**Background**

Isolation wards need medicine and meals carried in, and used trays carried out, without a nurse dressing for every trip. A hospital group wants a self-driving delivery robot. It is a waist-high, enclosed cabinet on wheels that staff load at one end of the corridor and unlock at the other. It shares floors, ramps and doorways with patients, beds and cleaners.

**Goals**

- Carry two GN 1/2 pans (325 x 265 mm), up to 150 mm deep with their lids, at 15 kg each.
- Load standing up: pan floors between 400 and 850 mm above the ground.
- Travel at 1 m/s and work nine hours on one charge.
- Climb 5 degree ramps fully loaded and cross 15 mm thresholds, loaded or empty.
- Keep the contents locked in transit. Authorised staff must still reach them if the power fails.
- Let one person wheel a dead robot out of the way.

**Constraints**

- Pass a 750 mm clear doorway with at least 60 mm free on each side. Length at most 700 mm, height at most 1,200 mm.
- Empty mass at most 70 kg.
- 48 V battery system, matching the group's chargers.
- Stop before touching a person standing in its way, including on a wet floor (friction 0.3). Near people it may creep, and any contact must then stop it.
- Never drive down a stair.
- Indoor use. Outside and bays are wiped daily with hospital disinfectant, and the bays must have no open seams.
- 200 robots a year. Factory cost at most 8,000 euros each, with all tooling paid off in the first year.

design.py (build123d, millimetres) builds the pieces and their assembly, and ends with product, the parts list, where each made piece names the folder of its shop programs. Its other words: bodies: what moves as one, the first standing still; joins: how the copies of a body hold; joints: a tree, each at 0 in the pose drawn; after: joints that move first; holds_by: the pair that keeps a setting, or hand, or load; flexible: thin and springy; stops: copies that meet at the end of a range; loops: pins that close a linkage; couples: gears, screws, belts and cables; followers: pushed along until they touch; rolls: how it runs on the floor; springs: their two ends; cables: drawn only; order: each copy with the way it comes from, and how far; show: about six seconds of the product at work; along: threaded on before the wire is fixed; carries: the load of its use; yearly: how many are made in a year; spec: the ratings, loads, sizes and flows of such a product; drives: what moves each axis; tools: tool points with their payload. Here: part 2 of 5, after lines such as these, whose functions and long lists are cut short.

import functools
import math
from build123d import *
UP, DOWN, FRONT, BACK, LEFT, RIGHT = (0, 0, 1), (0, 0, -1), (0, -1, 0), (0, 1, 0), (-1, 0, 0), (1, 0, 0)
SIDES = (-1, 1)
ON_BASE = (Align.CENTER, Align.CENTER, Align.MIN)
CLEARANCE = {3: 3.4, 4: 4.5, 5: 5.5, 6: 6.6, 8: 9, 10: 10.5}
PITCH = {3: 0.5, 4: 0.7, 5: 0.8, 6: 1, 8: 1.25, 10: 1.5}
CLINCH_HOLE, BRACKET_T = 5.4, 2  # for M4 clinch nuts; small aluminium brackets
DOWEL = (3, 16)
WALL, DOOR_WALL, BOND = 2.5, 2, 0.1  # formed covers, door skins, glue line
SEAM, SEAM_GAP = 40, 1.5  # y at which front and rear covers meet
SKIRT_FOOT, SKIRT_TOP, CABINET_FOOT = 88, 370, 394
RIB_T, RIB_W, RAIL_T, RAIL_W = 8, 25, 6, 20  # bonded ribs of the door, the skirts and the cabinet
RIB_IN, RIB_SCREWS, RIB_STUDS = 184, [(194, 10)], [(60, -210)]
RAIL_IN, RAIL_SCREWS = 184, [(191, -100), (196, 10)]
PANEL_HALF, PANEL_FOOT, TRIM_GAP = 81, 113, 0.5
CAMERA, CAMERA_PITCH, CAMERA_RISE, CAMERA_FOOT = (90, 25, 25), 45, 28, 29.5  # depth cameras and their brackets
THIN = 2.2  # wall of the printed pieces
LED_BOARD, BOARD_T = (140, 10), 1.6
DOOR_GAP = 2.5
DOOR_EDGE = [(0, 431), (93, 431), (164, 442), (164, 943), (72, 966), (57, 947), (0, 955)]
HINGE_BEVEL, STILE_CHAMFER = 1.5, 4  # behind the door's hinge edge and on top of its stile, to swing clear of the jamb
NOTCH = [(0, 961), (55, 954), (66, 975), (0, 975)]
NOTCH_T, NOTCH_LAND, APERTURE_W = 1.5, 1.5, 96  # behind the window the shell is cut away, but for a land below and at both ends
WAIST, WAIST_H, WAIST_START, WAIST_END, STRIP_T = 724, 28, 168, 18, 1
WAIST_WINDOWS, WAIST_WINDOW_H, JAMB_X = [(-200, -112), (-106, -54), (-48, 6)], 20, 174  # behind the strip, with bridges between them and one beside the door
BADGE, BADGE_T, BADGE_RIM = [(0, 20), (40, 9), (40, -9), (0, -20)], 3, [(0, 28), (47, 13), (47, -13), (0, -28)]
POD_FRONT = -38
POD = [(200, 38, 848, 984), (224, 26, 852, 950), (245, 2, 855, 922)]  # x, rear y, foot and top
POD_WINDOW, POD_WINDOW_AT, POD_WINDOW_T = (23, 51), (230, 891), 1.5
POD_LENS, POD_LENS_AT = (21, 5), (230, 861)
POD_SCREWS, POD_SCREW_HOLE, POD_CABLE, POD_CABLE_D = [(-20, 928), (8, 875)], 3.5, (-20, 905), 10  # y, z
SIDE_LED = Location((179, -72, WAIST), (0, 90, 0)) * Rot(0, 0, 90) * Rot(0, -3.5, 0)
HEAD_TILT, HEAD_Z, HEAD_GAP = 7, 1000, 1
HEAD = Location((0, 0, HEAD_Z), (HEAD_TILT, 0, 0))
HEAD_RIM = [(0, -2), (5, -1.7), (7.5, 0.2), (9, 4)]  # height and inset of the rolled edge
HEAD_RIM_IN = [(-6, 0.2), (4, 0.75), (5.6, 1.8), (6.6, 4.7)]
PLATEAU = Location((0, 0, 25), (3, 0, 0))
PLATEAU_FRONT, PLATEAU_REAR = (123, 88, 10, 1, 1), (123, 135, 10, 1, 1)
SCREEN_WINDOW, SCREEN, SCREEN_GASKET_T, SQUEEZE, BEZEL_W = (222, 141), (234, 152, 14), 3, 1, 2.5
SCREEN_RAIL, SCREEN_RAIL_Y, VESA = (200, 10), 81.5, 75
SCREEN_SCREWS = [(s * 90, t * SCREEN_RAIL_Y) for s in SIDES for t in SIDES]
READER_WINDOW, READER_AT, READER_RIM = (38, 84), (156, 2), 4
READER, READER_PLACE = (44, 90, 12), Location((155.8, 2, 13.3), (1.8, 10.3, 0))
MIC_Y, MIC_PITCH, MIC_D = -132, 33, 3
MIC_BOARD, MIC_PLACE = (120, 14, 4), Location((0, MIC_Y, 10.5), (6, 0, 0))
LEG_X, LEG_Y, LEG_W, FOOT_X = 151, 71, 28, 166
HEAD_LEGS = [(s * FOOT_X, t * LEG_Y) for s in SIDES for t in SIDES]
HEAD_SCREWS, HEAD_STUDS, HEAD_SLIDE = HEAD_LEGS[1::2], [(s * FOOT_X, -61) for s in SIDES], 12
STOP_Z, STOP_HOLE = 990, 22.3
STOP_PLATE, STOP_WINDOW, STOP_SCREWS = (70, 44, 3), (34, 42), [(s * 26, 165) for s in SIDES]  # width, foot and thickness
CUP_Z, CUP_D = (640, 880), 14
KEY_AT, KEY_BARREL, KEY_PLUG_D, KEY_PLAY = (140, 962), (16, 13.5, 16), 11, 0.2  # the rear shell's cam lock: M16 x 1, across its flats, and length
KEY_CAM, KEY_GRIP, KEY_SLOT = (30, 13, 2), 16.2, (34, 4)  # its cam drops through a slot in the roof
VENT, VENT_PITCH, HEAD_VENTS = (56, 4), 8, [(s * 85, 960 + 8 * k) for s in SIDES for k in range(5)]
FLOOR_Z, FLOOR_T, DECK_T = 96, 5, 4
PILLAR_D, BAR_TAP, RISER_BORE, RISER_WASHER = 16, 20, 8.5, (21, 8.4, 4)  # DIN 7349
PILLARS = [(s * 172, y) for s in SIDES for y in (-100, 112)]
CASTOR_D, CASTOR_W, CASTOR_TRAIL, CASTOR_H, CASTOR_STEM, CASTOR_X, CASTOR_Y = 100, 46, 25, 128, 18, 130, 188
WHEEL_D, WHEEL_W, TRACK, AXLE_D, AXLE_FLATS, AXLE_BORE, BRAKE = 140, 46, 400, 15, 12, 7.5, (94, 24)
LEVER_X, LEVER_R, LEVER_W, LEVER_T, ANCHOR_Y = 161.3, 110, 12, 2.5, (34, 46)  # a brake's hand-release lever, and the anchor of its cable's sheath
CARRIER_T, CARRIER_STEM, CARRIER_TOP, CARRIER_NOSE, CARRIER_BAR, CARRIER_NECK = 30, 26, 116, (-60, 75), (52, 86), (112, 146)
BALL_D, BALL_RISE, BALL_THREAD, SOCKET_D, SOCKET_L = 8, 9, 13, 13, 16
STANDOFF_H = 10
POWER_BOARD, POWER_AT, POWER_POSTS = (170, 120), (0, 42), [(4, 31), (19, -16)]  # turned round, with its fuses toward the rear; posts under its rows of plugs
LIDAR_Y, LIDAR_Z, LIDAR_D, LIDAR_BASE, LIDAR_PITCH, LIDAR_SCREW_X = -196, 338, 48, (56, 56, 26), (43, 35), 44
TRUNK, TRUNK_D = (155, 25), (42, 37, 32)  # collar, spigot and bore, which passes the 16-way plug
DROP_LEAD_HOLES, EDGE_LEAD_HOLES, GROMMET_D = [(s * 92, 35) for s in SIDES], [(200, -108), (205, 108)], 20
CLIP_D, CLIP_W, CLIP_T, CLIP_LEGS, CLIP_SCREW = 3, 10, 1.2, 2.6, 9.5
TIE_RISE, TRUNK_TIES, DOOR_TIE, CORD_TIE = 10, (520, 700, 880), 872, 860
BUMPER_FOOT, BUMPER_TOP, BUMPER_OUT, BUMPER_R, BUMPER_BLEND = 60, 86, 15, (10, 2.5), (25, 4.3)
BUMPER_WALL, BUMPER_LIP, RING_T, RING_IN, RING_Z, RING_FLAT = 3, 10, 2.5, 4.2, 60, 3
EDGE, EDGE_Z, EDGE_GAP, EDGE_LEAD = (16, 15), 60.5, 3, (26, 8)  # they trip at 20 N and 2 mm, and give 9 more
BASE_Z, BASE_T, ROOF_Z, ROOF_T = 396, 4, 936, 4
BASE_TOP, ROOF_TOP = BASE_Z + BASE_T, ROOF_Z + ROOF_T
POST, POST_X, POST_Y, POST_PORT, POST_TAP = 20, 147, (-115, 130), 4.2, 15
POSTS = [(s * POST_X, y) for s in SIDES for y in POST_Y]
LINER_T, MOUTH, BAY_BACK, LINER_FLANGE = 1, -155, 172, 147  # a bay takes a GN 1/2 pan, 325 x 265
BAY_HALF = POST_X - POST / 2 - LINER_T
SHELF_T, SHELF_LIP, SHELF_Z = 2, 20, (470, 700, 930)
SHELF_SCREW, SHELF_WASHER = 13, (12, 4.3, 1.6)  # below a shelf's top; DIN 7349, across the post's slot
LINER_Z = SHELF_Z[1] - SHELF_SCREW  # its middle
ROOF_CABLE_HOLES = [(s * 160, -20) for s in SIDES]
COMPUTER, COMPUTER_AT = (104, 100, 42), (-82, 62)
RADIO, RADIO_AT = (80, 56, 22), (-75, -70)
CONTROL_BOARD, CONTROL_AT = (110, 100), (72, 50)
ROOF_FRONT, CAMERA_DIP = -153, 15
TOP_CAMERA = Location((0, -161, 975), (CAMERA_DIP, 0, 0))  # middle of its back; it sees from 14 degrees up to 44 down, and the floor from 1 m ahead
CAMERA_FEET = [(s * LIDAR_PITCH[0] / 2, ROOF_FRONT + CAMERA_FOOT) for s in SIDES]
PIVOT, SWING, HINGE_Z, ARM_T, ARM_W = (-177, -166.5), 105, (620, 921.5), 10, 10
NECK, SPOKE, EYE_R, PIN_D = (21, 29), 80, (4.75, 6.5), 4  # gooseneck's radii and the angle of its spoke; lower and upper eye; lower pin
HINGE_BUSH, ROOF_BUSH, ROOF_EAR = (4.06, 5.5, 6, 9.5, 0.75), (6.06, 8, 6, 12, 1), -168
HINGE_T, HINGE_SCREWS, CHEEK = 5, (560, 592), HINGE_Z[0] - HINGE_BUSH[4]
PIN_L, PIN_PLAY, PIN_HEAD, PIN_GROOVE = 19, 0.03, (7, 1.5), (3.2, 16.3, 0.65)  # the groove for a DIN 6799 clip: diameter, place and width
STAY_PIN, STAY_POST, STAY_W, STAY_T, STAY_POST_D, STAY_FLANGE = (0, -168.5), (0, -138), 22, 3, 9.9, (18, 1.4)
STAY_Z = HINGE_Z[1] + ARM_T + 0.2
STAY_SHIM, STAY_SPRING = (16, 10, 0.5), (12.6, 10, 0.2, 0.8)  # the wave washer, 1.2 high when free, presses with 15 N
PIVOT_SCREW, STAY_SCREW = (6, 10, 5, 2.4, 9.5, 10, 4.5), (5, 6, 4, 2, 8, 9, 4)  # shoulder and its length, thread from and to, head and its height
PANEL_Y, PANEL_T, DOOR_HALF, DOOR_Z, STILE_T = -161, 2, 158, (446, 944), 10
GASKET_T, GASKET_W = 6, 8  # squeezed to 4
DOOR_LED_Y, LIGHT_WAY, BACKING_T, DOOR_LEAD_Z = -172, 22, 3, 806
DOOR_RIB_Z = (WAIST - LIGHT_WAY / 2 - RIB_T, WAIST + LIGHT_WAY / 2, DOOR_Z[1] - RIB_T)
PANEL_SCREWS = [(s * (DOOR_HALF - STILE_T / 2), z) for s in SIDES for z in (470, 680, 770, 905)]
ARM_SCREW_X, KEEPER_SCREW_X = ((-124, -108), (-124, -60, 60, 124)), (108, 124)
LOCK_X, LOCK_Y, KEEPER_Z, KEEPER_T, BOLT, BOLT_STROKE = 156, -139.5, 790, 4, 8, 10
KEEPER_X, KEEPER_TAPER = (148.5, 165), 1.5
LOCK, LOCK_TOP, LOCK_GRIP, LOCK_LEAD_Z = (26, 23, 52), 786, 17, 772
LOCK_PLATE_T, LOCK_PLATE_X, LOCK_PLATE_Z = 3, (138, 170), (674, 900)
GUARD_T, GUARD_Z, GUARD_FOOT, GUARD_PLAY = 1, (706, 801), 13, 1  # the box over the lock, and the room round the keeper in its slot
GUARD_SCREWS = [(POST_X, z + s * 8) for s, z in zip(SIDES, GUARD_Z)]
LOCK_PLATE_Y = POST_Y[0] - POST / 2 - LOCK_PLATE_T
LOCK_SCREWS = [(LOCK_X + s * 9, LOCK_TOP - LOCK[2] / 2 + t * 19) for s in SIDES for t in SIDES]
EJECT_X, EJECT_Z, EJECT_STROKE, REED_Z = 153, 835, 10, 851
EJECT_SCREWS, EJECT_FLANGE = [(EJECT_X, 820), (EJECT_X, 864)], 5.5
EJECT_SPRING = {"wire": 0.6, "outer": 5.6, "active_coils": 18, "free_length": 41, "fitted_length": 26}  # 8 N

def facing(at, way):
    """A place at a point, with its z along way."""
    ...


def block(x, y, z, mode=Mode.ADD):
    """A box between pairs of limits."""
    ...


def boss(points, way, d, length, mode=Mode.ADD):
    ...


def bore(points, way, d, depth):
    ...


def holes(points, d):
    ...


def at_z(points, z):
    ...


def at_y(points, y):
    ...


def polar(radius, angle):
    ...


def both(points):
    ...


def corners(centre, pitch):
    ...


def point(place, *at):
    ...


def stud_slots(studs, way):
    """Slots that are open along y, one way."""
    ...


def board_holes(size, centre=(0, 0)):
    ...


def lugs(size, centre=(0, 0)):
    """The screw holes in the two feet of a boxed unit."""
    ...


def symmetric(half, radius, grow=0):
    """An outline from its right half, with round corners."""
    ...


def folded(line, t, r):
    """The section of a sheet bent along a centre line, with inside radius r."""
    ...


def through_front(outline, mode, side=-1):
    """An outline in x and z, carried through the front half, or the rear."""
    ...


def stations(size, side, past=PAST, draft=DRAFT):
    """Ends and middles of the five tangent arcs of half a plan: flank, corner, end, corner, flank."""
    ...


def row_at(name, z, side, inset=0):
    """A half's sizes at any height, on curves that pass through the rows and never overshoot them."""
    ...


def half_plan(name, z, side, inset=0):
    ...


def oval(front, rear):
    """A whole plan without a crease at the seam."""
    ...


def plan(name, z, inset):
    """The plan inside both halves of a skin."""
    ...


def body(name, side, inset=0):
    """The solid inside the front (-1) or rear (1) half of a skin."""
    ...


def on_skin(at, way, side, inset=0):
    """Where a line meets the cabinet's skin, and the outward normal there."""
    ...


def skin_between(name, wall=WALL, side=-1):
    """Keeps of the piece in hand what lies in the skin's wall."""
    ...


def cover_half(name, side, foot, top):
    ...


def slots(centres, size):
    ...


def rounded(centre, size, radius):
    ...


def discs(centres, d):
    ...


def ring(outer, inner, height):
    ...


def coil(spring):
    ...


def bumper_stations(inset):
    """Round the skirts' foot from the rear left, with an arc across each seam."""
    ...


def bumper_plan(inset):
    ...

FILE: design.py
def make_bumper():
    """A skin over the safety edges, open below; its lip is bonded to the band."""
    with BuildPart() as rubber:
        extrude(Pos(0, 0, BUMPER_FOOT) * bumper_plan(-BUMPER_OUT), amount=BUMPER_TOP - BUMPER_FOOT, dir=UP)
        fillet(rubber.edges().group_by(Axis.Z)[-1], BUMPER_R[0])
        fillet(rubber.edges().group_by(Axis.Z)[0], BUMPER_R[1])
        with BuildPart(mode=Mode.SUBTRACT) as room:
            extrude(bumper_plan(BUMPER_WALL - BUMPER_OUT), amount=BUMPER_TOP - BUMPER_WALL, dir=UP)
            fillet(room.edges().group_by(Axis.Z)[-1], BUMPER_R[0] - BUMPER_WALL)
            extrude(Pos(0, 0, BUMPER_TOP) * bumper_plan(RING_IN - BOND - BUMPER_WALL), amount=BUMPER_LIP, dir=DOWN, mode=Mode.SUBTRACT)
        extrude(bumper_plan(RING_IN - BOND), amount=BUMPER_TOP, dir=UP, mode=Mode.SUBTRACT)
    return rubber.part


@functools.cache
def ring_path():
    """The middle of the band, from its seam at the rear. The rolls leave a short flat between two radii"""
    points = [Vector(*p) for p in bumper_stations(RING_IN + RING_T / 2)]
    ways = [Edge.make_three_point_arc(*points[k:k + 3]) % 0 for k in range(0, len(points) - 1, 2)]
    flats = [(at - way * RING_FLAT / 2, way) for at, way in zip(points[::2], ways)]
    with BuildLine() as path:
        at, way = Vector(-SEAM_GAP / 2, points[-2].Y), Vector(LEFT)
        for goal, turned in flats[:len(flats) // 2]:
            swing = math.radians(way.get_angle(turned))
            at = JernArc(at, way, (goal - at).length / (2 * math.sin(swing / 2)), math.degrees(swing)) @ 1
            at, way = Line(at, at + turned * RING_FLAT) @ 1, turned
        half = path.edges()
        TangentArc(at, (-at.X, at.Y), tangent=way)
        mirror(half, Plane.YZ)
    return path.wire()


def lead_places():
    """How far along the band the safety edges' leads pass it."""
    path = ring_path()
    return [path.param_at_point(path.closest_points((path.bounding_box().max.X, t * EDGE_LEAD[0]))[0]) for t in SIDES]


def make_bumper_ring():
    """Rolled from strip and welded under the floor plate's edge."""
    with BuildPart() as band:
        with BuildSketch():
            trace(ring_path(), line_width=RING_T)
        extrude(amount=FLOOR_Z - RING_Z, dir=UP)
        for share in lead_places():
            out = (ring_path() % share).cross(Vector(UP))
            bore([ring_path() @ share - out * RING_T + (0, 0, EDGE_Z + EDGE[1] / 2 - RING_Z)], tuple(out), EDGE_LEAD[1], 2 * RING_T)
    return band.part


def safety_edge(side):
    with BuildPart() as edge:
        with BuildSketch():
            add(bumper_plan(RING_IN - BOND - EDGE[0]))
            add(bumper_plan(RING_IN - BOND), mode=Mode.SUBTRACT)
            with Locations((0, side * (200 + EDGE_GAP / 2))):
                Rectangle(600, 400, mode=Mode.INTERSECT)
        extrude(amount=EDGE[1])
    return edge.part


# ================================================================ cabinet frame
def make_cabinet_floor():
    with BuildPart() as plate:
        with BuildSketch():
            add(plan("cabinet", BASE_TOP, WALL + 1.5))
            holes(PILLARS, 12.2)  # the risers' spigots
            holes(POSTS, CLEARANCE[5])
            holes(both(RIB_SCREWS + RIB_STUDS), 4)
            holes([TRUNK], TRUNK_D[1] + 0.3)
        extrude(amount=BASE_T)
    return plate.part


@functools.cache
def key_place():
    """The cam lock's seat on the rear shell; its cam points down."""
    at, normal = on_skin((KEY_AT[0], 0, KEY_AT[1]), BACK, 1)
    return Location(Plane(at, x_dir=DOWN, z_dir=(normal.X, normal.Y, 0)))


def key_slot():
    """In plan: the cam bears on its rear edge, and swings out along it."""
    (length, width), lock = KEY_SLOT, Plane(key_place())
    at = lock.from_local_coords((0, length / 2 - KEY_CAM[1] / 2 - 2.5, KEY_PLAY - KEY_GRIP - width / 2))
    return slots([(at.X, at.Y)], (length, width, math.degrees(math.atan2(lock.y_dir.Y, lock.y_dir.X))))


def roof_taps():
    return {4: both(RAIL_SCREWS) + HEAD_STUDS + STOP_SCREWS + lugs(COMPUTER, COMPUTER_AT) + lugs(RADIO, RADIO_AT), 3: board_holes(CONTROL_BOARD, CONTROL_AT) + CAMERA_FEET}


def make_roof():
    """Its front left corner is an ear for the door's upper pivot."""
    with BuildPart() as plate:
        with BuildSketch():
            add(plan("cabinet", ROOF_TOP, WALL + 1.5))
            add(rounded((ROOF_EAR + 250, ROOF_FRONT - 50), (500, 100), 4), mode=Mode.SUBTRACT)
            add(key_slot(), mode=Mode.SUBTRACT)
            holes([PIVOT], ROOF_BUSH[1])
            holes(POSTS, CLEARANCE[5])
            holes(HEAD_SCREWS + [STAY_POST], CLEARANCE[4])
            holes(ROOF_CABLE_HOLES, GROMMET_D + 5)
            holes([TRUNK], TRUNK_D[1])
            for m, points in roof_taps().items():
                holes(points, m)
        extrude(amount=ROOF_T)
    return plate.part


def post_section():
    """The standard 20 x 20 profile with four 6 mm slots."""
    half = [(3.1, POST / 2), (3.1, 8.2), (6, 8.2), (6, 7), (2.9, 3.9)]
    slot = half + [(-x, y) for x, y in half[::-1]]
    turned = lambda x, y, k: (x, y) if not k else turned(-y, x, k - 1)
    return [turned(x, y, k) for k in range(4) for x, y in [(POST / 2, POST / 2 - 0.8), (POST / 2 - 0.8, POST / 2), *slot]]


def make_post():
    length = ROOF_Z - BASE_TOP
    with BuildPart() as post:
        with BuildSketch():
            Polygon(*post_section(), align=None)
            holes([(0, 0)], POST_PORT)
        extrude(amount=length)
        bore([(0, 0, 0)], UP, 5, POST_TAP)
        bore([(0, 0, length)], DOWN, 5, POST_TAP)
        bore([(-POST / 2, 0, z - SHELF_SCREW - BASE_TOP) for z in SHELF_Z], RIGHT, CLEARANCE[4], POST)
    return post.part


def make_liner():
    """One side and half the back of both bays, with a sealing flange at the mouth. About its middle, so that it serves either side."""
    x, front, back = BAY_HALF + LINER_T / 2, MOUTH + LINER_T / 2, BAY_BACK + LINER_T / 2
    with BuildPart() as liner:
        extrude(folded([(0.1, back), (x, back), (x, front), (LINER_FLANGE, front)], LINER_T, LINER_T), amount=SHELF_Z[-1] - LINER_Z, both=True)
        bore([(BAY_HALF, y, z - SHELF_Z[1]) for y in POST_Y for z in SHELF_Z], RIGHT, CLEARANCE[4], LINER_T)
    return liner.part


def make_shelf():
    x, mid, front = BAY_HALF - SHELF_T / 2, -SHELF_T / 2, MOUTH + SHELF_T / 2
    with BuildPart() as shelf:
        extrude(Plane.XZ.offset(-MOUTH - 7) * folded([(-x, -SHELF_LIP), (-x, mid), (x, mid), (x, -SHELF_LIP)], SHELF_T, SHELF_T), amount=BAY_BACK - 1 - MOUTH - 7, dir=BACK)
        extrude(Plane.YZ * folded([(front, -SHELF_LIP), (front, mid), (0, mid)], SHELF_T, SHELF_T), amount=BAY_HALF - 6, both=True)
        block((0.2 - BAY_HALF, BAY_HALF - 0.2), (MOUTH, MOUTH + SHELF_T), (-SHELF_LIP, -3 * SHELF_T))  # the gasket's land runs out to the liners
        bore([(-POST_X, y, -SHELF_SCREW) for y in POST_Y], RIGHT, CLINCH_HOLE, 2 * POST_X)
    return shelf.part


def make_camera_bracket():
    """The camera's back lies on y = 0, the foot on z = 0."""
    mid = BRACKET_T / 2
    with BuildPart() as bracket:
        extrude(Plane.YZ * folded([(CAMERA_FOOT + 6, mid), (mid, mid), (mid, CAMERA_RISE + 8)], BRACKET_T, BRACKET_T), amount=28, both=True)
        bore([(s * LIDAR_PITCH[0] / 2, CAMERA_FOOT, 0) for s in SIDES], UP, CLEARANCE[3], BRACKET_T)
        bore([(s * CAMERA_PITCH / 2, 0, CAMERA_RISE) for s in SIDES], BACK, CLEARANCE[3], BRACKET_T)
    return bracket.part


def make_top_camera_bracket():
    """Stands on the roof and leans forward, so that the camera looks down from close behind its window."""
    mid, foot = BRACKET_T / 2, ROOF_TOP + BRACKET_T / 2
    _, y, z = point(TOP_CAMERA, 0, mid, 8)
    knee = y + (z - foot) * math.tan(math.radians(CAMERA_DIP))
    with BuildPart() as bracket:
        extrude(Plane.YZ * folded([(CAMERA_FEET[0][1] + 6, foot), (knee, foot), (y, z)], BRACKET_T, BRACKET_T), amount=28, both=True)
        bore(at_z(CAMERA_FEET, ROOF_TOP), UP, CLEARANCE[3], BRACKET_T)
        bore(at_z([STAY_POST], ROOF_TOP), UP, 9, BRACKET_T)  # clear of the stay post's screw
        with Locations(TOP_CAMERA):
            bore([(s * CAMERA_PITCH / 2, 0, 0) for s in SIDES], BACK, CLEARANCE[3], BRACKET_T)
    return bracket.part


def make_stop_bracket():
    """Stands close behind the rear shell and takes the blow on the stop button."""
    (w, reach, t), face = STOP_PLATE, row_at("cabinet", STOP_Z, 1, WALL + 0.7)[1]
    mid, foot = face - t / 2, ROOF_TOP + t / 2
    with BuildPart() as bracket:
        extrude(Plane.YZ * folded([(face - reach, foot), (mid, foot), (mid, STOP_Z + STOP_WINDOW[1] / 2 + 6)], t, t), amount=w / 2, both=True)
        through_front(rounded((0, STOP_Z), STOP_WINDOW, 2), Mode.SUBTRACT, 1)
        bore(at_z(STOP_SCREWS, ROOF_TOP), UP, CLEARANCE[4], t)
    return bracket.part


# ================================================================ cabinet covers
def door_outline(grow=0):
    return symmetric(DOOR_EDGE, 5, grow)


def waist_windows():
    """Seen from the side, in y and z."""
    return [rounded(((front + back) / 2, WAIST), (back - front, WAIST_WINDOW_H), 4.1) for front, back in WAIST_WINDOWS]


def aperture():
    """The upper camera's opening follows the window's lower edge and runs out at the shell's rim."""
    (_, middle), (x, low), (_, top), _ = NOTCH
    half = APERTURE_W / 2
    return symmetric([(0, middle + NOTCH_LAND), (half, middle + NOTCH_LAND - (middle - low) * half / x), (half, top + 12), (0, top + 12)], 3.2)


def make_front_shell():
    with BuildPart() as shell:
        add(cover_half("cabinet", -1, CABINET_FOOT, HEAD_Z + 25))
        through_front(door_outline(DOOR_GAP), Mode.SUBTRACT)
        through_front(aperture(), Mode.SUBTRACT)
        for side in SIDES:
            for window in waist_windows():
                extrude(Plane.YZ.offset(side * JAMB_X) * window, amount=side * 50, mode=Mode.SUBTRACT)
        bore([(-250, y, z) for y, z in POD_SCREWS], RIGHT, POD_SCREW_HOLE, 500)
        bore([(-250, *POD_CABLE)], RIGHT, POD_CABLE_D, 500)
    return shell.part


CUPS = [(s * POST_X, z) for s in SIDES for z in CUP_Z]


def key_hole():
    """Its flats keep the barrel from turning; its ends lie far enough out for the router's corners to clear the thread."""
    d, flats, _ = KEY_BARREL
    with BuildSketch() as outline:
        with Locations(KEY_AT):
            Circle(d / 2 + 2 * KEY_PLAY)
            Rectangle(flats + 2 * KEY_PLAY, 2 * d, mode=Mode.INTERSECT)
        fillet(outline.vertices(), 4.1)
    return outline.sketch


def make_rear_shell():
    with BuildPart() as shell:
        add(cover_half("cabinet", 1, CABINET_FOOT, HEAD_Z + 25))
        through_front(slots(HEAD_VENTS, VENT), Mode.SUBTRACT, 1)
        through_front(key_hole(), Mode.SUBTRACT, 1)
        bore([(0, 100, STOP_Z)], BACK, STOP_HOLE, 100)
        bore(at_y(CUPS, 100), BACK, CUP_D + 0.2, 100)
    return shell.part


def cabinet_rib(side):
    with BuildPart() as rib:
        with BuildSketch():
            add(half_plan("cabinet", BASE_TOP, side, WALL + BOND))
            with Locations((0, SEAM + side * 205)):
                Rectangle(600, 400, mode=Mode.INTERSECT)
            with BuildSketch(mode=Mode.SUBTRACT):
                add(plan("cabinet", BASE_TOP, WALL + RAIL_W))
                Rectangle(2 * RIB_IN if side < 0 else 600, 600, mode=Mode.INTERSECT)
            if side < 0:
                RectangleRounded(2 * RIB_IN, RISER_WASHER[0] + 3 - 2 * PILLARS[0][1], RIB_IN + PILLARS[0][0], mode=Mode.SUBTRACT)  # clear of the risers' washers
                add(stud_slots(both(RIB_STUDS), 1), mode=Mode.SUBTRACT)
                holes(both(RIB_SCREWS), CLEARANCE[4])
        extrude(amount=RAIL_T)
    return rib.part


def make_front_shell_rib():
    return cabinet_rib(-1)


def make_rear_shell_rib():
    return cabinet_rib(1)


def make_shell_rail():
    with BuildPart() as rail:
        with BuildSketch():
            add(half_plan("cabinet", ROOF_TOP, -1, WALL + BOND))
            with Locations((RAIL_IN + 25, SEAM - 95)):
                Rectangle(50, 180, mode=Mode.INTERSECT)
            holes(RAIL_SCREWS, CLEARANCE[4])
        extrude(amount=RAIL_T)
    return rail.part


def make_screw_cup():
    """Bonded through the rear shell; its floor bears on a post. About the post's rear face."""
    back = POST_Y[1] + POST / 2
    point, normal = min((on_skin((POST_X, 0, z), BACK, 1, WALL + BOND) for z in CUP_Z), key=lambda hit: hit[0].Y)
    with BuildPart() as cup:
        boss([(0, point.Y - back - 4, 0)], BACK, CUP_D + 10, 10)
        split(bisect_by=Plane((0, point.Y - back, 0), z_dir=(normal.X, normal.Y, 0)), keep=Keep.BOTTOM)
        boss([(0, 0, 0)], BACK, CUP_D, point.Y - back + WALL)
        bore([(0, 3, 0)], BACK, 10.5, 60)
        bore([(0, 0, 0)], BACK, CLEARANCE[5], 3)
    return cup.part


def front_radius(z):
    (x, y), reach = stations(row_at("cabinet", z, -1), -1)[6], row_at("cabinet", z, -1)[1]
    return (x * x + (reach + y) ** 2) / (2 * (reach + y))


def bent_to_front(z, outside, t):
    """Keeps of the piece in hand a layer of the cylinder that the cabinet's front is at this height."""
    radius = front_radius(z)
    with Locations((0, radius - row_at("cabinet", z, -1)[1], z)):
        Cylinder(radius + outside, 200, mode=Mode.INTERSECT)
        Cylinder(radius + outside - t, 200, mode=Mode.SUBTRACT)


def notch_outline():
    return symmetric(NOTCH, 2)


def make_notch_window():
    with BuildPart() as window:
        through_front(notch_outline(), Mode.ADD)
        bent_to_front(NOTCH[0][1], NOTCH_T + BOND, NOTCH_T)
    return window.part


def side_light_path():
    """The middle of the strip, from the door's edge round the corner and along the flank."""
    nose, flank = row_at("cabinet", WAIST, -1)[3:]
    start, middle, end, _, last = (Vector(*p) for p in stations(row_at("cabinet", WAIST, -1, -BOND - STRIP_T / 2), -1)[6:])
    lead, tail = (Vector(*polar(1, a)) for a in (nose, 90 - flank))
    with BuildLine() as path:
        Line(start - lead * (start.X - WAIST_START), start)
        ThreePointArc(start, middle, end)
        Line(end, end + tail * 4)
        flank_arc = TangentArc(end + tail * 4, last, tangent=tail, mode=Mode.PRIVATE)
        add(flank_arc.trim(0, (WAIST_END - end.Y - 4) / (last.Y - end.Y - 4)))
    return path.wire()


def make_side_light():
    """Laid over the shell's windows. About the waist's middle."""
    with BuildPart() as light:
        with BuildSketch():
            trace(side_light_path(), line_width=STRIP_T)
        extrude(amount=WAIST_H / 2, both=True)
    return light.part


def make_side_light_box():
    """A channel bonded behind the windows, which holds the LED board."""
    floor = Pos(0, 0, -WAIST) * SIDE_LED
    with BuildPart() as box:
        extrude(half_plan("cabinet", WAIST, -1, WALL + BOND), amount=WAIST_H / 2 + 6, both=True)
        extrude(half_plan("cabinet", WAIST, -1, WALL + BOND + THIN), amount=WAIST_H, both=True, mode=Mode.SUBTRACT)
        with BuildPart():
            extrude(half_plan("cabinet", WAIST, -1, WALL + 1), amount=LIGHT_WAY / 2 + 1.6, both=True)
            split(bisect_by=Plane(floor).offset(-2))
        block((170, 220), (-190, SEAM - 8), (-WAIST_H, WAIST_H), Mode.INTERSECT)
        with Locations(floor * Pos(-16, 0, 0)):
            Box(206, LIGHT_WAY, 40, align=ON_BASE, mode=Mode.SUBTRACT)
        with Locations(floor * Pos(LED_BOARD[0] / 2 + 8, 0, 0)):
            Cylinder(2.5, 20, mode=Mode.SUBTRACT)  # lead
    return box.part


@functools.cache
def pod_screws():
    return [facing(point, tuple(-normal)) for point, normal in (on_skin((0, y, z), RIGHT, -1, WALL) for y, z in POD_SCREWS)]


def pod_body(wall=0):
    """Its outside, or the room in it; the front wall is thicker, for the window."""
    front = POD_FRONT + 4 * bool(wall)
    with BuildPart() as solid:
        loft([Plane.YZ.offset(at - wall) * rounded(((front + back - wall) / 2, (foot + top) / 2), (back - wall - front, top - foot - 2 * wall), 3) for at, back, foot, top in POD])
    return solid.part


def make_right_pod():
    x, z = POD_WINDOW_AT
    with BuildPart() as pod:
        add(pod_body())
        with BuildPart(mode=Mode.SUBTRACT):
            add(pod_body(1.6))
            with Locations(*pod_screws()):
                Cylinder(3.5, 90, mode=Mode.SUBTRACT)  # bosses
        add(body("cabinet", -1, -BOND), mode=Mode.SUBTRACT)
        for at, size, radius in ((POD_WINDOW_AT, POD_WINDOW, 3.2), (POD_LENS_AT, POD_LENS, 1.2)):
            extrude(Plane.XZ.offset(-POD_FRONT + 1) * rounded(at, [v + 0.4 for v in size], radius), amount=POD_WINDOW_T + 1, dir=BACK, mode=Mode.SUBTRACT)
        bore([(x, POD_FRONT, z)], BACK, 14, 5)
        with Locations(*pod_screws()):
            Cylinder(1.15, 24, mode=Mode.SUBTRACT)
    return pod.part


def make_left_pod():
    with BuildPart() as pod:
        add(mirror(make_right_pod(), Plane.YZ, mode=Mode.PRIVATE))
    return pod.part


def make_pod_window():
    with BuildPart() as window:
        extrude(rounded((0, 0), POD_WINDOW, 3), amount=POD_WINDOW_T)
    return window.part


def make_pod_lens():
    with BuildPart() as lens:
        extrude(rounded((0, 0), POD_LENS, 1), amount=POD_WINDOW_T)
    return lens.part


# ================================================================ door
def door_light_outline(grow=0):
    with BuildSketch() as outline:
        with Locations((0, WAIST)):
            Rectangle(2 * DOOR_EDGE[2][0] + 40 * grow, WAIST_H + 2 * grow)
            add(symmetric(BADGE_RIM[::-1], 4, grow))
        fillet([v for v in outline.vertices() if 30 < abs(v.X) < 60 and abs(abs(v.Y - WAIST) - WAIST_H / 2 - grow) < 0.01], 6)
    return outline.sketch


def door_skin_outline(k):
    """0: below the light; 1: above it."""
    with BuildSketch() as outline:
        add(door_outline())
        add(door_light_outline(TRIM_GAP), mode=Mode.SUBTRACT)
    return outline.faces().sort_by(Axis.Y)[k]


@functools.cache
def bevel_line():
    """Where the bevel leaves the door's hinge edge, in y and z."""
    (x, foot), (_, top) = DOOR_EDGE[2:4]
    levels = [foot + (top - foot) * k / 32 for k in range(-1, 34)]
    return [(on_skin((-x, 0, z), FRONT, -1, DOOR_WALL)[0].Y - HINGE_BEVEL, z) for z in levels]


def bevel_hinge_edge():
    """Takes the back corner off the hinge edge of the piece in hand, at 45 degrees."""
    line = bevel_line()
    with BuildSketch(Plane.YZ.offset(-DOOR_EDGE[2][0])) as behind:
        with BuildLine():
            Spline(line)
            Polyline(line[-1], (PANEL_Y, line[-1][1]), (PANEL_Y, line[0][1]), line[0])
        make_face()
    extrude(behind.sketch, amount=2 * DOOR_WALL, dir=Vector(1, 1, 0).normalized(), both=True, mode=Mode.SUBTRACT)


def door_skin(k):
    with BuildPart() as skin:
        through_front(door_skin_outline(k), Mode.ADD)
        skin_between("cabinet", DOOR_WALL)
        bevel_hinge_edge()
    return skin.part


def make_lower_door_skin():
    return door_skin(0)


def make_upper_door_skin():
    return door_skin(1)


def make_door_light():
    with BuildPart() as light:
        through_front(door_light_outline(), Mode.ADD)
        bent_to_front(WAIST, 0, DOOR_WALL)
        bevel_hinge_edge()
    return light.part


def make_badge():
    face = row_at("cabinet", WAIST, -1)[1] + BADGE_T
    with BuildPart() as badge:
        extrude(Plane.XZ.offset(face) * Pos(0, WAIST) * symmetric(BADGE[::-1], 4), amount=8, dir=BACK)
        chamfer(badge.edges().group_by(Axis.Y)[0], 1.2)
        with Locations((0, front_radius(WAIST) - face + BADGE_T, WAIST)):
            Cylinder(front_radius(WAIST) + BOND, 100, mode=Mode.SUBTRACT)
    return badge.part


DOOR_LEDS = [Location((s * 77, DOOR_LED_Y, WAIST), (90, 0, 90 + 90 * s)) for s in SIDES]


STILE_IN = DOOR_HALF - STILE_T
DOOR_DOWELS = [(PANEL_Y - 8, z + RIB_T / 2) for z in (DOOR_Z[0], *DOOR_RIB_Z)]  # y and z; they locate sill and ribs on the stiles


def rib_dowels():
    for s in SIDES:
        bore([(s * STILE_IN, DOOR_DOWELS[0][0], RIB_T / 2)], (-s, 0, 0), DOWEL[0] + BOND, DOWEL[1] / 2 + 1)


def door_plan(z):
    """Between the stiles, the inner panel and the skin."""
    with BuildSketch() as outline:
        add(half_plan("cabinet", z, -1, DOOR_WALL + BOND))
        with Locations((0, PANEL_Y - 50)):
            Rectangle(2 * STILE_IN, 100, mode=Mode.INTERSECT)
    return outline.sketch


def make_door_rib():
    with BuildPart() as rib:
        with BuildSketch():
            add(door_plan(WAIST))
            add(rounded((0, PANEL_Y), (14, 28), 3), mode=Mode.SUBTRACT)  # for the lead, or the stay's pin
        extrude(amount=RIB_T)
        rib_dowels()
    return rib.part


def make_door_sill():
    with BuildPart() as sill:
        extrude(door_plan(DOOR_Z[0] + RIB_T), amount=RIB_T, dir=UP)
        rib_dowels()
    return sill.part


@functools.cache
def stile_front(x):
    """The line of the skins' inside, in y and z."""
    levels = [DOOR_Z[0] + (DOOR_Z[1] - DOOR_Z[0]) * k / 32 for k in range(33)]
    return [(on_skin((x, 0, z), FRONT, -1, DOOR_WALL + BOND)[0].Y, z) for z in levels]


def stile(side, notches):
    """An upright edge of the door, bevelled to the skins, with inserts for the inner panel. A notch is its middle, height and depth."""
    with BuildPart() as upright:
        for x in (STILE_IN, DOOR_HALF):
            front = stile_front(x)
            with BuildSketch(Plane.YZ.offset(side * x)):
                with BuildLine():
                    Spline(front)
                    Polyline(front[-1], (PANEL_Y, DOOR_Z[1]), (PANEL_Y, DOOR_Z[0]), front[0])
                make_face()
        loft(ruled=True)
        for z, height, depth in notches:
            extrude(Plane.YZ * rounded((PANEL_Y, z), (2 * depth, height), 2.1), amount=side * DOOR_HALF, mode=Mode.SUBTRACT)
        bore([(0, y, z) for y, z in DOOR_DOWELS], (side, 0, 0), DOWEL[0] + BOND, DOOR_HALF)
        bore([(x, PANEL_Y, z) for x, z in PANEL_SCREWS], FRONT, 4, 8)  # M3 inserts
        bore([(EJECT_X, PANEL_Y, REED_Z)], FRONT, 6.2, 3.2)  # magnet
    return upright.part


def make_hinge_stile():
    with BuildPart() as upright:
        add(stile(-1, [*[(z + ARM_T / 2, ARM_T + 2, ARM_W + 1) for z in HINGE_Z], (DOOR_LEAD_Z, 12, 8)]))
        with BuildSketch() as corner:
            with Locations((-DOOR_HALF, DOOR_Z[1])):
                RegularPolygon(STILE_CHAMFER, 4)
        through_front(corner.sketch, Mode.SUBTRACT)
    return upright.part

def make_lock_stile():
    return stile(1, [(KEEPER_Z + 12, 27, KEEPER_T + 1)])


def make_led_backing():
    with BuildPart() as backing:
        with BuildSketch():
            Rectangle(2 * STILE_IN - 0.4, LIGHT_WAY - 2 * BOND)
            holes([(0, 0)], 10)  # lead
        extrude(amount=BACKING_T)
    return backing.part


ARM_SCREWS = [(x, z + ARM_T / 2) for z, row in zip(HINGE_Z, ARM_SCREW_X) for x in row]
KEEPER_SCREWS = [(x, KEEPER_Z + 17) for x in KEEPER_SCREW_X]


def make_door_panel():
    with BuildPart() as panel:
        with BuildSketch():
            add(rounded((0, sum(DOOR_Z) / 2), (2 * DOOR_HALF, DOOR_Z[1] - DOOR_Z[0]), 3))
            with Locations(*[(-DOOR_HALF, z + ARM_T / 2) for z in HINGE_Z], (DOOR_HALF, KEEPER_Z + 3)):
                RectangleRounded(21, ARM_T + 2, 1, mode=Mode.SUBTRACT)
            add(rounded((0, STAY_Z + STAY_T / 2), (80, STAY_T + 3), 2), mode=Mode.SUBTRACT)
            holes(PANEL_SCREWS, CLEARANCE[3])
            holes(ARM_SCREWS + KEEPER_SCREWS, CLEARANCE[4])
        extrude(amount=PANEL_T)
    return panel.part


def make_door_gasket():
    """Semi-closed EPDM foam, 4 kPa at most when squeezed by a third: 56 N on the narrow lands of the liners' flanges and the shelves' lips."""
    side, lands = LINER_FLANGE - 0.5 - GASKET_W / 2, [z - SHELF_SCREW for z in SHELF_Z]
    with BuildPart() as gasket:
        with BuildSketch():
            add(rounded((0, (lands[0] + lands[-1]) / 2), (2 * side + GASKET_W, lands[-1] - lands[0] + GASKET_W), 4))
            for low, high in zip(lands, lands[1:]):
                add(rounded((0, (low + high) / 2), (2 * side - GASKET_W, high - low - GASKET_W), 2), mode=Mode.SUBTRACT)
        extrude(amount=GASKET_T)
    return gasket.part


STAY_EYE = (STAY_PIN[0] - PIVOT[0], STAY_PIN[1] - PIVOT[1])


def hinge_arm(k):
    """A gooseneck that swings the door out round the cabinet's corner; the upper one (1) spans the door and takes the stay. About the pivot."""
    seat, neck = PANEL_Y - PIVOT[1], sum(NECK) / 2
    with BuildPart() as arm:
        with BuildSketch():
            Circle(EYE_R[k])
            with Locations(polar(neck / 2, SPOKE)):
                SlotCenterToCenter(neck, NECK[1] - NECK[0], rotation=SPOKE)
            SlotArc(CenterArc((0, 0), neck, 2, SPOKE - 2, mode=Mode.PRIVATE), NECK[1] - NECK[0])
            with Locations((neck, seat)):
                Rectangle(ARM_SCREW_X[k][-1] - PIVOT[0] + 8 - neck, ARM_W, align=(Align.MIN, Align.MAX))
            holes([(0, 0)], PIVOT_SCREW[2] if k else PIN_D)
            if k:
                add(rounded((STAY_EYE[0], seat - ARM_W * 0.75), (60, ARM_W * 1.4), 4))
                holes([STAY_EYE], STAY_SCREW[2])
        extrude(amount=ARM_T)
        bore([(x - PIVOT[0], seat, ARM_T / 2) for x in ARM_SCREW_X[k]], FRONT, 4, ARM_W)
    return arm.part


def make_lower_hinge_arm():
    return hinge_arm(0)


def make_upper_hinge_arm():
    return hinge_arm(1)


def make_hinge_bracket():
    """Carries the door's weight to the front left post. About the pivot."""
    web, post, r = -POST_X - POST / 2 - PIVOT[0], POST_Y[0] - PIVOT[1], EYE_R[0]
    top, mid, edge = CHEEK - HINGE_T / 2, web - HINGE_T / 2, web - 2 * HINGE_T - 1
    with BuildPart() as bracket:
        extrude(Plane.XZ.offset(10) * folded([(-6, top), (mid, top), (mid, HINGE_SCREWS[0] - 10)], HINGE_T, HINGE_T), amount=80, dir=BACK)
        with BuildSketch():
            Polygon(polar(r, -45), (edge, edge - r * math.sqrt(2)), (edge, post - 12), (web, post - 12), (web, post + 12), (-r, post + 12), (-r, 0), align=None)
            Circle(r)
            holes([(0, 0)], HINGE_BUSH[1])
        extrude(amount=HEAD_Z, mode=Mode.INTERSECT)
        bore([(web, post, z) for z in HINGE_SCREWS], LEFT, CLEARANCE[5], HINGE_T)
    return bracket.part


def make_hinge_pin():
    """Dropped in from above; its head bears at z = 0."""
    groove, at, width = PIN_GROOVE
    with BuildPart() as pin:
        boss([(0, 0, 0)], UP, *PIN_HEAD)
        boss([(0, 0, 0)], DOWN, PIN_D - PIN_PLAY, PIN_L)
        chamfer([pin.edges().filter_by(GeomType.CIRCLE).sort_by(Axis.Z)[k] for k in (0, -1)], 0.4)
        bore([(0, 0, -at)], DOWN, PIN_D, width)
        boss([(0, 0, -at)], DOWN, groove, width)
    return pin.part


def make_door_stay():
    """Drags on its post, so that the door stays where it is left; the end of its slot ends the swing. About its pin."""
    open_at = Vector(*PIVOT) + Vector(*STAY_EYE).rotate(Axis.Z, -SWING)
    near, far = STAY_POST[1] - STAY_PIN[1] - 3, round((open_at - Vector(*STAY_POST)).length - 0.2, 1)
    with BuildPart() as stay:
        with BuildSketch():
            with Locations((0, far / 2 + 2)):
                SlotCenterToCenter(far + 4, STAY_W, rotation=90)
            with Locations((0, (near + far) / 2)):
                SlotCenterToCenter(far - near, STAY_POST_D + 0.5, rotation=90, mode=Mode.SUBTRACT)
            holes([(0, 0)], STAY_SCREW[0] + 0.3)
        extrude(amount=STAY_T)
    return stay.part


def make_stay_post():
    """The stay lies on its flange, at z = 0."""
    with BuildPart() as post:
        boss([(0, 0, 0)], DOWN, *STAY_FLANGE)
        boss([(0, 0, 0)], UP, STAY_POST_D, ROOF_Z - STAY_Z)
        Hole(2)
    return post.part


def make_keeper():
    """Its tongue fills the slot in the lock's guard, and tapers to follow the door's swing."""
    mid, foot, tip, (inner, outer) = KEEPER_Z + KEEPER_T / 2, PANEL_Y - KEEPER_T / 2, LOCK_Y + 9, KEEPER_X
    with BuildPart() as keeper:
        extrude(Plane.YZ.offset(inner) * folded([(tip, mid), (foot, mid), (foot, KEEPER_Z + 24)], KEEPER_T, KEEPER_T), amount=outer - inner, dir=RIGHT)
        with BuildSketch(Plane.XY.offset(KEEPER_Z)):
            Polygon((outer, tip - 20), (outer, tip), (outer - KEEPER_TAPER, tip), align=None)
        extrude(amount=KEEPER_T, mode=Mode.SUBTRACT)
        block((KEEPER_SCREW_X[0] - 8, LOCK_X), (PANEL_Y, PANEL_Y - KEEPER_T), (KEEPER_Z + 10, KEEPER_Z + 24))
        block((LOCK_X - BOLT / 2 - 0.5, LOCK_X + BOLT / 2 + 0.5), (LOCK_Y - BOLT / 2 - 2, LOCK_Y + BOLT / 2 + 0.1), (KEEPER_Z, KEEPER_Z + KEEPER_T), Mode.SUBTRACT)
        bore(at_y(KEEPER_SCREWS, PANEL_Y), FRONT, 4, KEEPER_T)
    return keeper.part


LOCK_PLATE_SCREWS = [(POST_X, LOCK_PLATE_Z[0] + 9), (POST_X, LOCK_PLATE_Z[1] - 9)]


def make_lock_plate():
    with BuildPart() as plate:
        with BuildSketch():
            add(rounded((sum(LOCK_PLATE_X) / 2, sum(LOCK_PLATE_Z) / 2), [high - low for low, high in (LOCK_PLATE_X, LOCK_PLATE_Z)], 3))
            holes(LOCK_PLATE_SCREWS, CLEARANCE[5])
            holes(LOCK_SCREWS + EJECT_SCREWS + GUARD_SCREWS, 3)
        extrude(amount=LOCK_PLATE_T)
    return plate.part


GUARD_Y = LOCK_PLATE_Y - LOCK[1] - GUARD_T  # the middle of its front


def make_lock_guard():
    """With the lock plate and the liner it boxes in the bolt and its release, so that nothing pushed through the door's gap reaches them."""
    t, (low, high), (inner, side), foot = GUARD_T, GUARD_Z, LOCK_PLATE_X, LOCK_PLATE_Y - GUARD_T / 2
    hat = [(foot, low - GUARD_FOOT), (foot, low), (GUARD_Y, low), (GUARD_Y, high), (foot, high), (foot, high + GUARD_FOOT)]
    with BuildPart() as guard:
        extrude(Plane.YZ.offset(inner) * folded(hat, t, t), amount=side - inner - 2 * t, dir=RIGHT)
        extrude(Pos(0, 0, low + 2 * t) * folded([(inner, GUARD_Y), (side, GUARD_Y), (side, foot)], t, t), amount=high - low - 4 * t, dir=UP)
        slot = (KEEPER_X[1] - KEEPER_X[0] + 2 * GUARD_PLAY, KEEPER_T + 2 * GUARD_PLAY)
        through_front(rounded((sum(KEEPER_X) / 2, KEEPER_Z + KEEPER_T / 2), slot, 0.5), Mode.SUBTRACT)
        extrude(Plane.YZ.offset(side) * slots([(LOCK_PLATE_Y, LOCK_LEAD_Z)], (LOCK[1] + 7, 7)), amount=t, both=True, mode=Mode.SUBTRACT)  # lead
        bore([(LOCK_X, LOCK_Y, low - t)], UP, CLEARANCE[6], 2 * t)
        bore(at_y(GUARD_SCREWS, LOCK_PLATE_Y), FRONT, CLEARANCE[3], t)
    return guard.part


EJECTOR = (8, 30, 10, 2, 6, 25)  # diameter, length, collar and its thickness, bore and its depth


def make_ejector():
    """Its nose at z = 0."""
    d, length, collar, collar_t, bore_d, depth = EJECTOR
    with BuildPart() as pin:
        boss([(0, 0, 0)], UP, d - 0.2, length)
        chamfer(pin.edges().filter_by(GeomType.CIRCLE).sort_by(Axis.Z)[0], 1)
        boss([(0, 0, length)], DOWN, collar, collar_t)
        bore([(0, 0, length)], DOWN, bore_d, depth)
    return pin.part


def make_ejector_spring():
    return coil(EJECT_SPRING)


def make_ejector_housing():
    d, length, collar, collar_t, _, _ = EJECTOR
    seat, shoulder = LOCK_PLATE_Y, PANEL_Y + PANEL_T + length - collar_t - EJECT_STROKE
    with BuildPart() as housing:
        block((EJECT_X - 8, EJECT_X + 8), (seat, MOUTH + 2), (EJECT_Z - 9, REED_Z + 7))
        block((EJECT_X - 8, EJECT_X + 8), (seat, seat - EJECT_FLANGE), (EJECT_SCREWS[0][1] - 5, EJECT_SCREWS[1][1] + 5))
        bore([(EJECT_X, seat, EJECT_Z)], FRONT, collar + 0.6, seat - shoulder)
        bore([(EJECT_X, seat, EJECT_Z)], FRONT, d + 0.2, 30)
        bore([(EJECT_X, MOUTH, REED_Z)], BACK, 6.2, 24)  # reed switch
        bore([(EJECT_X, seat - 6, REED_Z)], RIGHT, 4, 10)  # its lead
        bore(at_y(EJECT_SCREWS, seat), FRONT, CLEARANCE[3], EJECT_FLANGE)
    return housing.part


# ================================================================ head
@functools.cache
def head_body(wall=0):
    """The solid under the head cover, or under its inside."""
    stretch = 1 / math.cos(math.radians(HEAD_TILT))
    sections = []
    for z, inset in HEAD_RIM_IN if wall else HEAD_RIM:
        extra = wall - WALL if wall else 0
        halves = [row_at("cabinet", HEAD_Z, side, inset + extra) for side in SIDES]
        sections.append(Pos(0, 0, z - extra) * oval(*[(half, reach * stretch, corner, nose, flank - 1) for half, reach, corner, nose, flank in halves]))
    with BuildPart() as solid:
        top = [(half - wall / 8, reach - wall / 8, *rest) for half, reach, *rest in (PLATEAU_FRONT, PLATEAU_REAR)]
        loft([*sections, PLATEAU * Pos(0, 0, -wall) * oval(*top)], ruled=True)
    return solid.part


MICS = [(MIC_PITCH * (k - 1.5), MIC_Y) for k in range(4)]


def head_windows():
    return rounded((0, 0), SCREEN_WINDOW, 3) + rounded(READER_AT, READER_WINDOW, 3)


def make_head_cover():
    with BuildPart() as cover:
        add(head_body())
        add(head_body(WALL), mode=Mode.SUBTRACT)
        extrude(head_windows(), amount=60, mode=Mode.SUBTRACT)
        bore(at_z(MICS, 0), UP, MIC_D, 60)
    return cover.part


GLASS = PLATEAU * Pos(0, 0, -WALL - SCREEN_GASKET_T + SQUEEZE)  # the screen's face, which squeezes its gasket


def make_screen_rail():
    """Bonded under the plateau, beside the screen. About the middle of its lower edge."""
    with BuildPart() as rail:
        Box(*SCREEN_RAIL, SCREEN[2] + SCREEN_GASKET_T - SQUEEZE - BOND, align=ON_BASE)
        bore([(x, 0, 0) for x, _ in SCREEN_SCREWS], UP, 4, 8)  # M3 inserts
    return rail.part


def holder(place, size, depth):
    """A frame round a flat unit, bonded under the head cover."""
    with BuildPart() as frame:
        with Locations((0, 0, -depth)):
            Box(size[0] + 6, size[1] + 6, 30, align=ON_BASE)
            Box(size[0] + 0.2, size[1] + 0.2, 30, align=ON_BASE, mode=Mode.SUBTRACT)
        add(place.inverse() * head_body(WALL + BOND), mode=Mode.INTERSECT)
    return frame.part


def make_reader_holder():
    """Its rim shows round the reader's face."""
    with BuildPart() as frame:
        add(holder(READER_PLACE, READER, 8))
        with BuildSketch(Plane.XY.offset(BOND)):
            Rectangle(READER[0] + 2, READER[1] + 2)
            RectangleRounded(*[v - 2 * READER_RIM for v in READER_WINDOW], 2, mode=Mode.SUBTRACT)
        extrude(amount=10)
        add(READER_PLACE.inverse() * head_body(WALL + BOND), mode=Mode.INTERSECT)
    return frame.part


def make_microphone_holder():
    return holder(MIC_PLACE, MIC_BOARD, MIC_BOARD[2])


def make_screen_bezel():
    """Lines the cover's window down to the glass."""
    with BuildPart() as bezel:
        with BuildSketch():
            RectangleRounded(*[v - 2 * BOND for v in SCREEN_WINDOW], 3)
            RectangleRounded(*[v - 2 * BEZEL_W for v in SCREEN_WINDOW], 1, mode=Mode.SUBTRACT)
        extrude(amount=60)
        with Locations(GLASS * Pos(0, 0, 0.3)):
            Box(*SCREEN[:2], 4, align=ON_BASE, mode=Mode.INTERSECT)
    return bezel.part


def make_screen_gasket():
    with BuildPart() as gasket:
        with BuildSketch():
            RectangleRounded(SCREEN[0] - 2, SCREEN[1] - 2, 3)
            RectangleRounded(SCREEN_WINDOW[0] + 1, SCREEN_WINDOW[1] + 1, 3, mode=Mode.SUBTRACT)
        extrude(amount=SCREEN_GASKET_T)
    return gasket.part


SCREEN_BACK = HEAD * GLASS * Pos(0, 0, -SCREEN[2])
VESA_SCREWS = corners((0, 0), (VESA, VESA))


def make_screen_bracket():
    """Carries the screen, and by it the head cover, on four legs that stand on the roof."""
    t, plate, stub = BRACKET_T, Plane(SCREEN_BACK), 8
    hat = folded([(-LEG_X, -stub), (-LEG_X, -t / 2), (LEG_X, -t / 2), (LEG_X, -stub)], t, t)
    with BuildPart() as bracket:
        with BuildSketch(plate):
            RectangleRounded(SCREEN_RAIL[0] + 10, 2 * SCREEN_RAIL_Y + 12, 2)
            with Locations(*both([(72, 0)])):
                RectangleRounded(44, 110, 8, mode=Mode.SUBTRACT)
        extrude(amount=-t)
        for side in SIDES:
            extrude(SCREEN_BACK * Pos(0, side * LEG_Y, 0) * Rot(90, 0, 0) * hat, amount=LEG_W / 2, both=True)
        for x, y in HEAD_LEGS:
            leg = math.copysign(LEG_X, x)
            foot = folded([(leg, ROOF_TOP + stub), (leg, ROOF_TOP + t / 2), (x + math.copysign(9, x), ROOF_TOP + t / 2)], t, t)
            extrude(Plane.XZ.offset(-y) * foot, amount=LEG_W / 2, both=True)
            hip = [plate.from_local_coords((0, y + s * LEG_W / 2, -stub)) for s in SIDES]
            with BuildSketch(Plane.YZ.offset(leg)):
                Polygon((y - LEG_W / 2, ROOF_TOP + stub), (y + LEG_W / 2, ROOF_TOP + stub), *[(p.Y, p.Z) for p in hip[::-1]], align=None)
            extrude(amount=t / 2, both=True)
        with BuildSketch(plate):
            add(discs(SCREEN_SCREWS, CLEARANCE[3]))
            add(discs(VESA_SCREWS, CLEARANCE[4]))  # VESA 75
        extrude(amount=-t, mode=Mode.SUBTRACT)
        bore(at_z(HEAD_SCREWS, ROOF_TOP), UP, CLINCH_HOLE, t)
        extrude(Pos(0, 0, ROOF_TOP) * stud_slots(HEAD_STUDS, 1), amount=t, mode=Mode.SUBTRACT)
    return bracket.part


# ================================================================ circuit boards
def board(size, posts=()):
    with BuildPart() as bare:
        with BuildSketch():
            Rectangle(*size)
            if size[1] > 20:
                holes([*board_holes(size), *posts], 3.2)
        extrude(amount=BOARD_T)
    return bare.part


def make_power_board():
    return board(POWER_BOARD, POWER_POSTS)


def make_control_board():
    return board(CONTROL_BOARD)


def make_led_board():
    return board(LED_BOARD)


# ================================================================ bought parts
@functools.cache
def make_screw(kind, m, length):
    """Cap, button or tapping screw; the head bears at z = 0."""
    head, high = {"cap": {6: (10, 6), 8: (13, 8), 10: (16, 10)}, "button": {3: (5.7, 1.65), 4: (7.6, 2.2), 5: (9.5, 2.75), 8: (14, 4.4)},
                  "tapping": {2.2: (4.2, 1.8), 2.9: (5.5, 2.4), 3.9: (7.4, 3.1)}}[kind][m]
    crown, tip = head / 2 - (0.1 * m if kind == "cap" else 0.4 * m), m / 2 - (0.35 if kind == "tapping" else 0.1) * m
    with BuildPart() as screw:
        with BuildSketch(Plane.XZ):
            Polygon((0, -length), (tip, -length), (m / 2, m / 2 - tip - length), (m / 2, 0), (head / 2, 0), (head / 2, high * (0.9 if kind == "cap" else 0.35)), (crown, high), (0, high), align=None)
        revolve(axis=Axis.Z)
        with BuildSketch(Plane.XY.offset(high)):
            if kind == "tapping":
                Rectangle(0.8 * m, 0.2 * m)
                Rectangle(0.2 * m, 0.8 * m)
            else:
                RegularPolygon(m * (0.4 if kind == "cap" else 0.31), 6, major_radius=False)
        extrude(amount=-0.55 * high, mode=Mode.SUBTRACT)
    return screw.part


def make_nut(m, flats, high):
    with BuildPart() as nut:
        with BuildSketch():
            RegularPolygon(flats / 2, 6, major_radius=False)
            holes([(0, 0)], m)
        extrude(amount=high)
    return nut.part


def make_lock_nut(m):
    flats, high, collar, collar_h = {6: (10, 5.2, 9.4, 1.8), 10: (16, 8.4, 15, 3)}[m]
    with BuildPart() as nut:
        add(make_nut(m, flats, high))
        boss([(0, 0, high)], UP, collar, collar_h)  # nylon insert
        Hole(m / 2)
    return nut.part


def make_shoulder_screw(size):
    """The shoulder ends at z = 0."""
    shoulder, length, m, neck, tip, head, high = size
    with BuildPart() as screw:
        for d, z0, z1 in ((m, -tip, -neck), (m - 1.4 * PITCH[m], -neck, 0), (shoulder - 0.02, 0, length), (head, length, length + high)):
            boss([(0, 0, z0)], UP, d, z1 - z0)
        with BuildSketch(Plane.XY.offset(length + high)):
            RegularPolygon(shoulder / 4, 6, major_radius=False)
        extrude(amount=-2.4, mode=Mode.SUBTRACT)
    return screw.part


def make_wave_washer():
    outer, inner, t, high = STAY_SPRING
    rims = [Edge.make_spline([(*polar(d / 2, a), (high - t) / 2 * (1 + polar(1, 3 * a)[0])) for a in range(0, 360, 10)], periodic=True) for d in (inner, outer)]
    with BuildPart() as washer:
        extrude(Face.make_surface_from_curves(*rims), amount=t, dir=UP)
    return washer.part


def make_pin_clip():
    with BuildPart() as clip:
        add(ring(7, PIN_GROOVE[0], 0.6))
        block((0, 4), (-1.35, 1.35), (0, 0.6), Mode.SUBTRACT)
    return clip.part


def make_cable_tie():
    """On its self-adhesive base; the cables run along y."""
    with BuildPart() as tie:
        Box(16, 16, 3, align=ON_BASE)
        boss([(0, -2.4, TIE_RISE)], BACK, 15.6, 4.8)
        bore([(0, -2.4, TIE_RISE)], BACK, 13, 4.8)
    return tie.part


def make_cable_clip():
    """A P-clip, closed. It lies on z = 0, and the lead runs along y."""
    r = CLIP_D / 2 + CLIP_T
    with BuildPart() as clip:
        block((0, CLIP_SCREW + CLIP_W / 2), (-CLIP_W / 2, CLIP_W / 2), (0, CLIP_LEGS))
        fillet(clip.edges().filter_by(Axis.Z).group_by(Axis.X)[-1], 4)
        boss([(0, -CLIP_W / 2, r)], BACK, 2 * r, CLIP_W)
        bore([(0, -CLIP_W / 2, r)], BACK, CLIP_D, CLIP_W)
        bore([(CLIP_SCREW, 0, 0)], UP, 4.4, CLIP_LEGS)
    return clip.part


def make_insert(m, length):
    with BuildPart() as insert:
        boss([(0, 0, 0)], DOWN, m + 1, length)
        Hole(m / 2)
    return insert.part


def make_clinch_nut():
    with BuildPart() as nut:
        boss([(0, 0, 0)], UP, 7.9, 2)
        boss([(0, 0, 0)], DOWN, 5.4, 0.9)
        Hole(2)
    return nut.part


def make_slot_nut():
    """For the 6 mm slot, where its sprung ball keeps it at its height; z = 0 is the profile's face."""
    with BuildPart() as nut:
        with BuildSketch(Plane.XZ):
            Polygon((2.9, -0.8), (2.9, -1.8), (5.6, -1.8), (5.6, -3), (3.2, -5.4), (-3.2, -5.4), (-5.6, -3), (-5.6, -1.8), (-2.9, -1.8), (-2.9, -0.8), align=None)
        extrude(amount=7.5, both=True)
        Hole(2.5)
        with Locations((0, 5, -4.6)):
            Sphere(1.5)
    return nut.part


def make_standoff():
    with BuildPart() as standoff:
        with BuildSketch():
            RegularPolygon(2.75, 6, major_radius=False)
        extrude(amount=STANDOFF_H)
        boss([(0, 0, 0)], DOWN, 3, 4)
        bore([(0, 0, STANDOFF_H)], DOWN, 3, 7)
    return standoff.part


def make_bush(size):
    """The flange bears at z = 0."""
    bore_d, outside, length, flange, flange_t = size
    with BuildPart() as bush:
        boss([(0, 0, 0)], UP, flange, flange_t)
        boss([(0, 0, 0)], DOWN, outside, length - flange_t)
        Hole(bore_d / 2)
    return bush.part


def make_grommet(hole, sheet):
    """Pushed in from above until its tapered lip springs out under the sheet."""
    with BuildPart() as grommet:
        with Locations(facing((0, 0, 0), DOWN)):
            Cone(hole / 2 + 0.8, hole / 2 - 0.5, 3, align=ON_BASE)
        boss([(0, 0, 0)], UP, hole, sheet)
        boss([(0, 0, sheet)], UP, hole + 4, 2)
        Hole(hole / 2 - 2.5)
    return grommet.part


def make_pin(d, length):
    with BuildPart() as pin:
        Cylinder(d / 2, length, align=ON_BASE)
    return pin.part


MOTOR_SHOULDER = CASTOR_X + CARRIER_T / 2 - TRACK / 2
BRAKE_X, BRAKE_GLAND_Y = MOTOR_SHOULDER + 2, 8


def make_brake():
    """The fixed case with springs, armature and coil; the control and resistor leads leave through its glands."""
    d, length = BRAKE
    with BuildPart() as case:
        boss([(BRAKE_X, 0, 0)], RIGHT, d, length)
        chamfer(case.edges().filter_by(GeomType.CIRCLE), 1)
        boss([(BRAKE_X + 8, t * BRAKE_GLAND_Y, 0) for t in SIDES], UP, 9, d / 2 + 5)
        bore([(BRAKE_X, 0, 0)], RIGHT, 20, length)
        bore([(BRAKE_X + length - 8, 0, 0)], RIGHT, d - 12, 5.4)
        bore([(BRAKE_X + length - 3, 0, 0)], RIGHT, 37, 3)
        slot = [LEVER_X - TRACK / 2 + s * (LEVER_T / 2 + 0.1) for s in SIDES]  # for the release lever
        bore([(slot[0], 0, 0)], RIGHT, 56.2, slot[1] - slot[0])
        block(slot, (-16, 16), (0, d / 2), Mode.SUBTRACT)
    return case.part


def make_release_lever():
    """About the axle. Turned either way, its ball ramps lift the brake's armature; the brake's springs bring it back."""
    with BuildPart() as lever:
        with BuildSketch(Plane.YZ):
            Circle(28)
            with Locations((0, LEVER_R / 2)):
                SlotCenterToCenter(LEVER_R, LEVER_W, rotation=90)
            holes([(0, 0)], 21)
        extrude(amount=LEVER_T / 2, both=True)
    return lever.part


def make_cable_anchor():
    """About the axle. It is fitted to either side of the brake's case."""
    (near, far), r = ANCHOR_Y, BRAKE[0] / 2
    with BuildPart() as anchor:
        with BuildSketch(Plane.YZ):
            Polygon((near - 12, 0), (far - 2, 0), (far - 2, LEVER_R), (near, LEVER_R), (near - 12, r), align=None)
            holes([(0, 0)], 2 * r)
        extrude(amount=2.5, both=True)
        boss([(0, near, LEVER_R)], BACK, 9, far - near)
        bore([(0, far, LEVER_R)], FRONT, 5.2, 6)
        bore([(0, far, LEVER_R)], FRONT, 2.5, far)
    return anchor.part


def make_ball_stud():
    """It seats at z = 0."""
    with BuildPart() as ball:
        with BuildSketch():
            RegularPolygon(5, 6, major_radius=False)
        extrude(amount=3)
        boss([(0, 0, 0)], UP, 4.3, BALL_RISE)
        boss([(0, 0, 0)], DOWN, 6, BALL_THREAD)
        with Locations((0, 0, BALL_RISE)):
            Sphere(BALL_D / 2)
    return ball.part
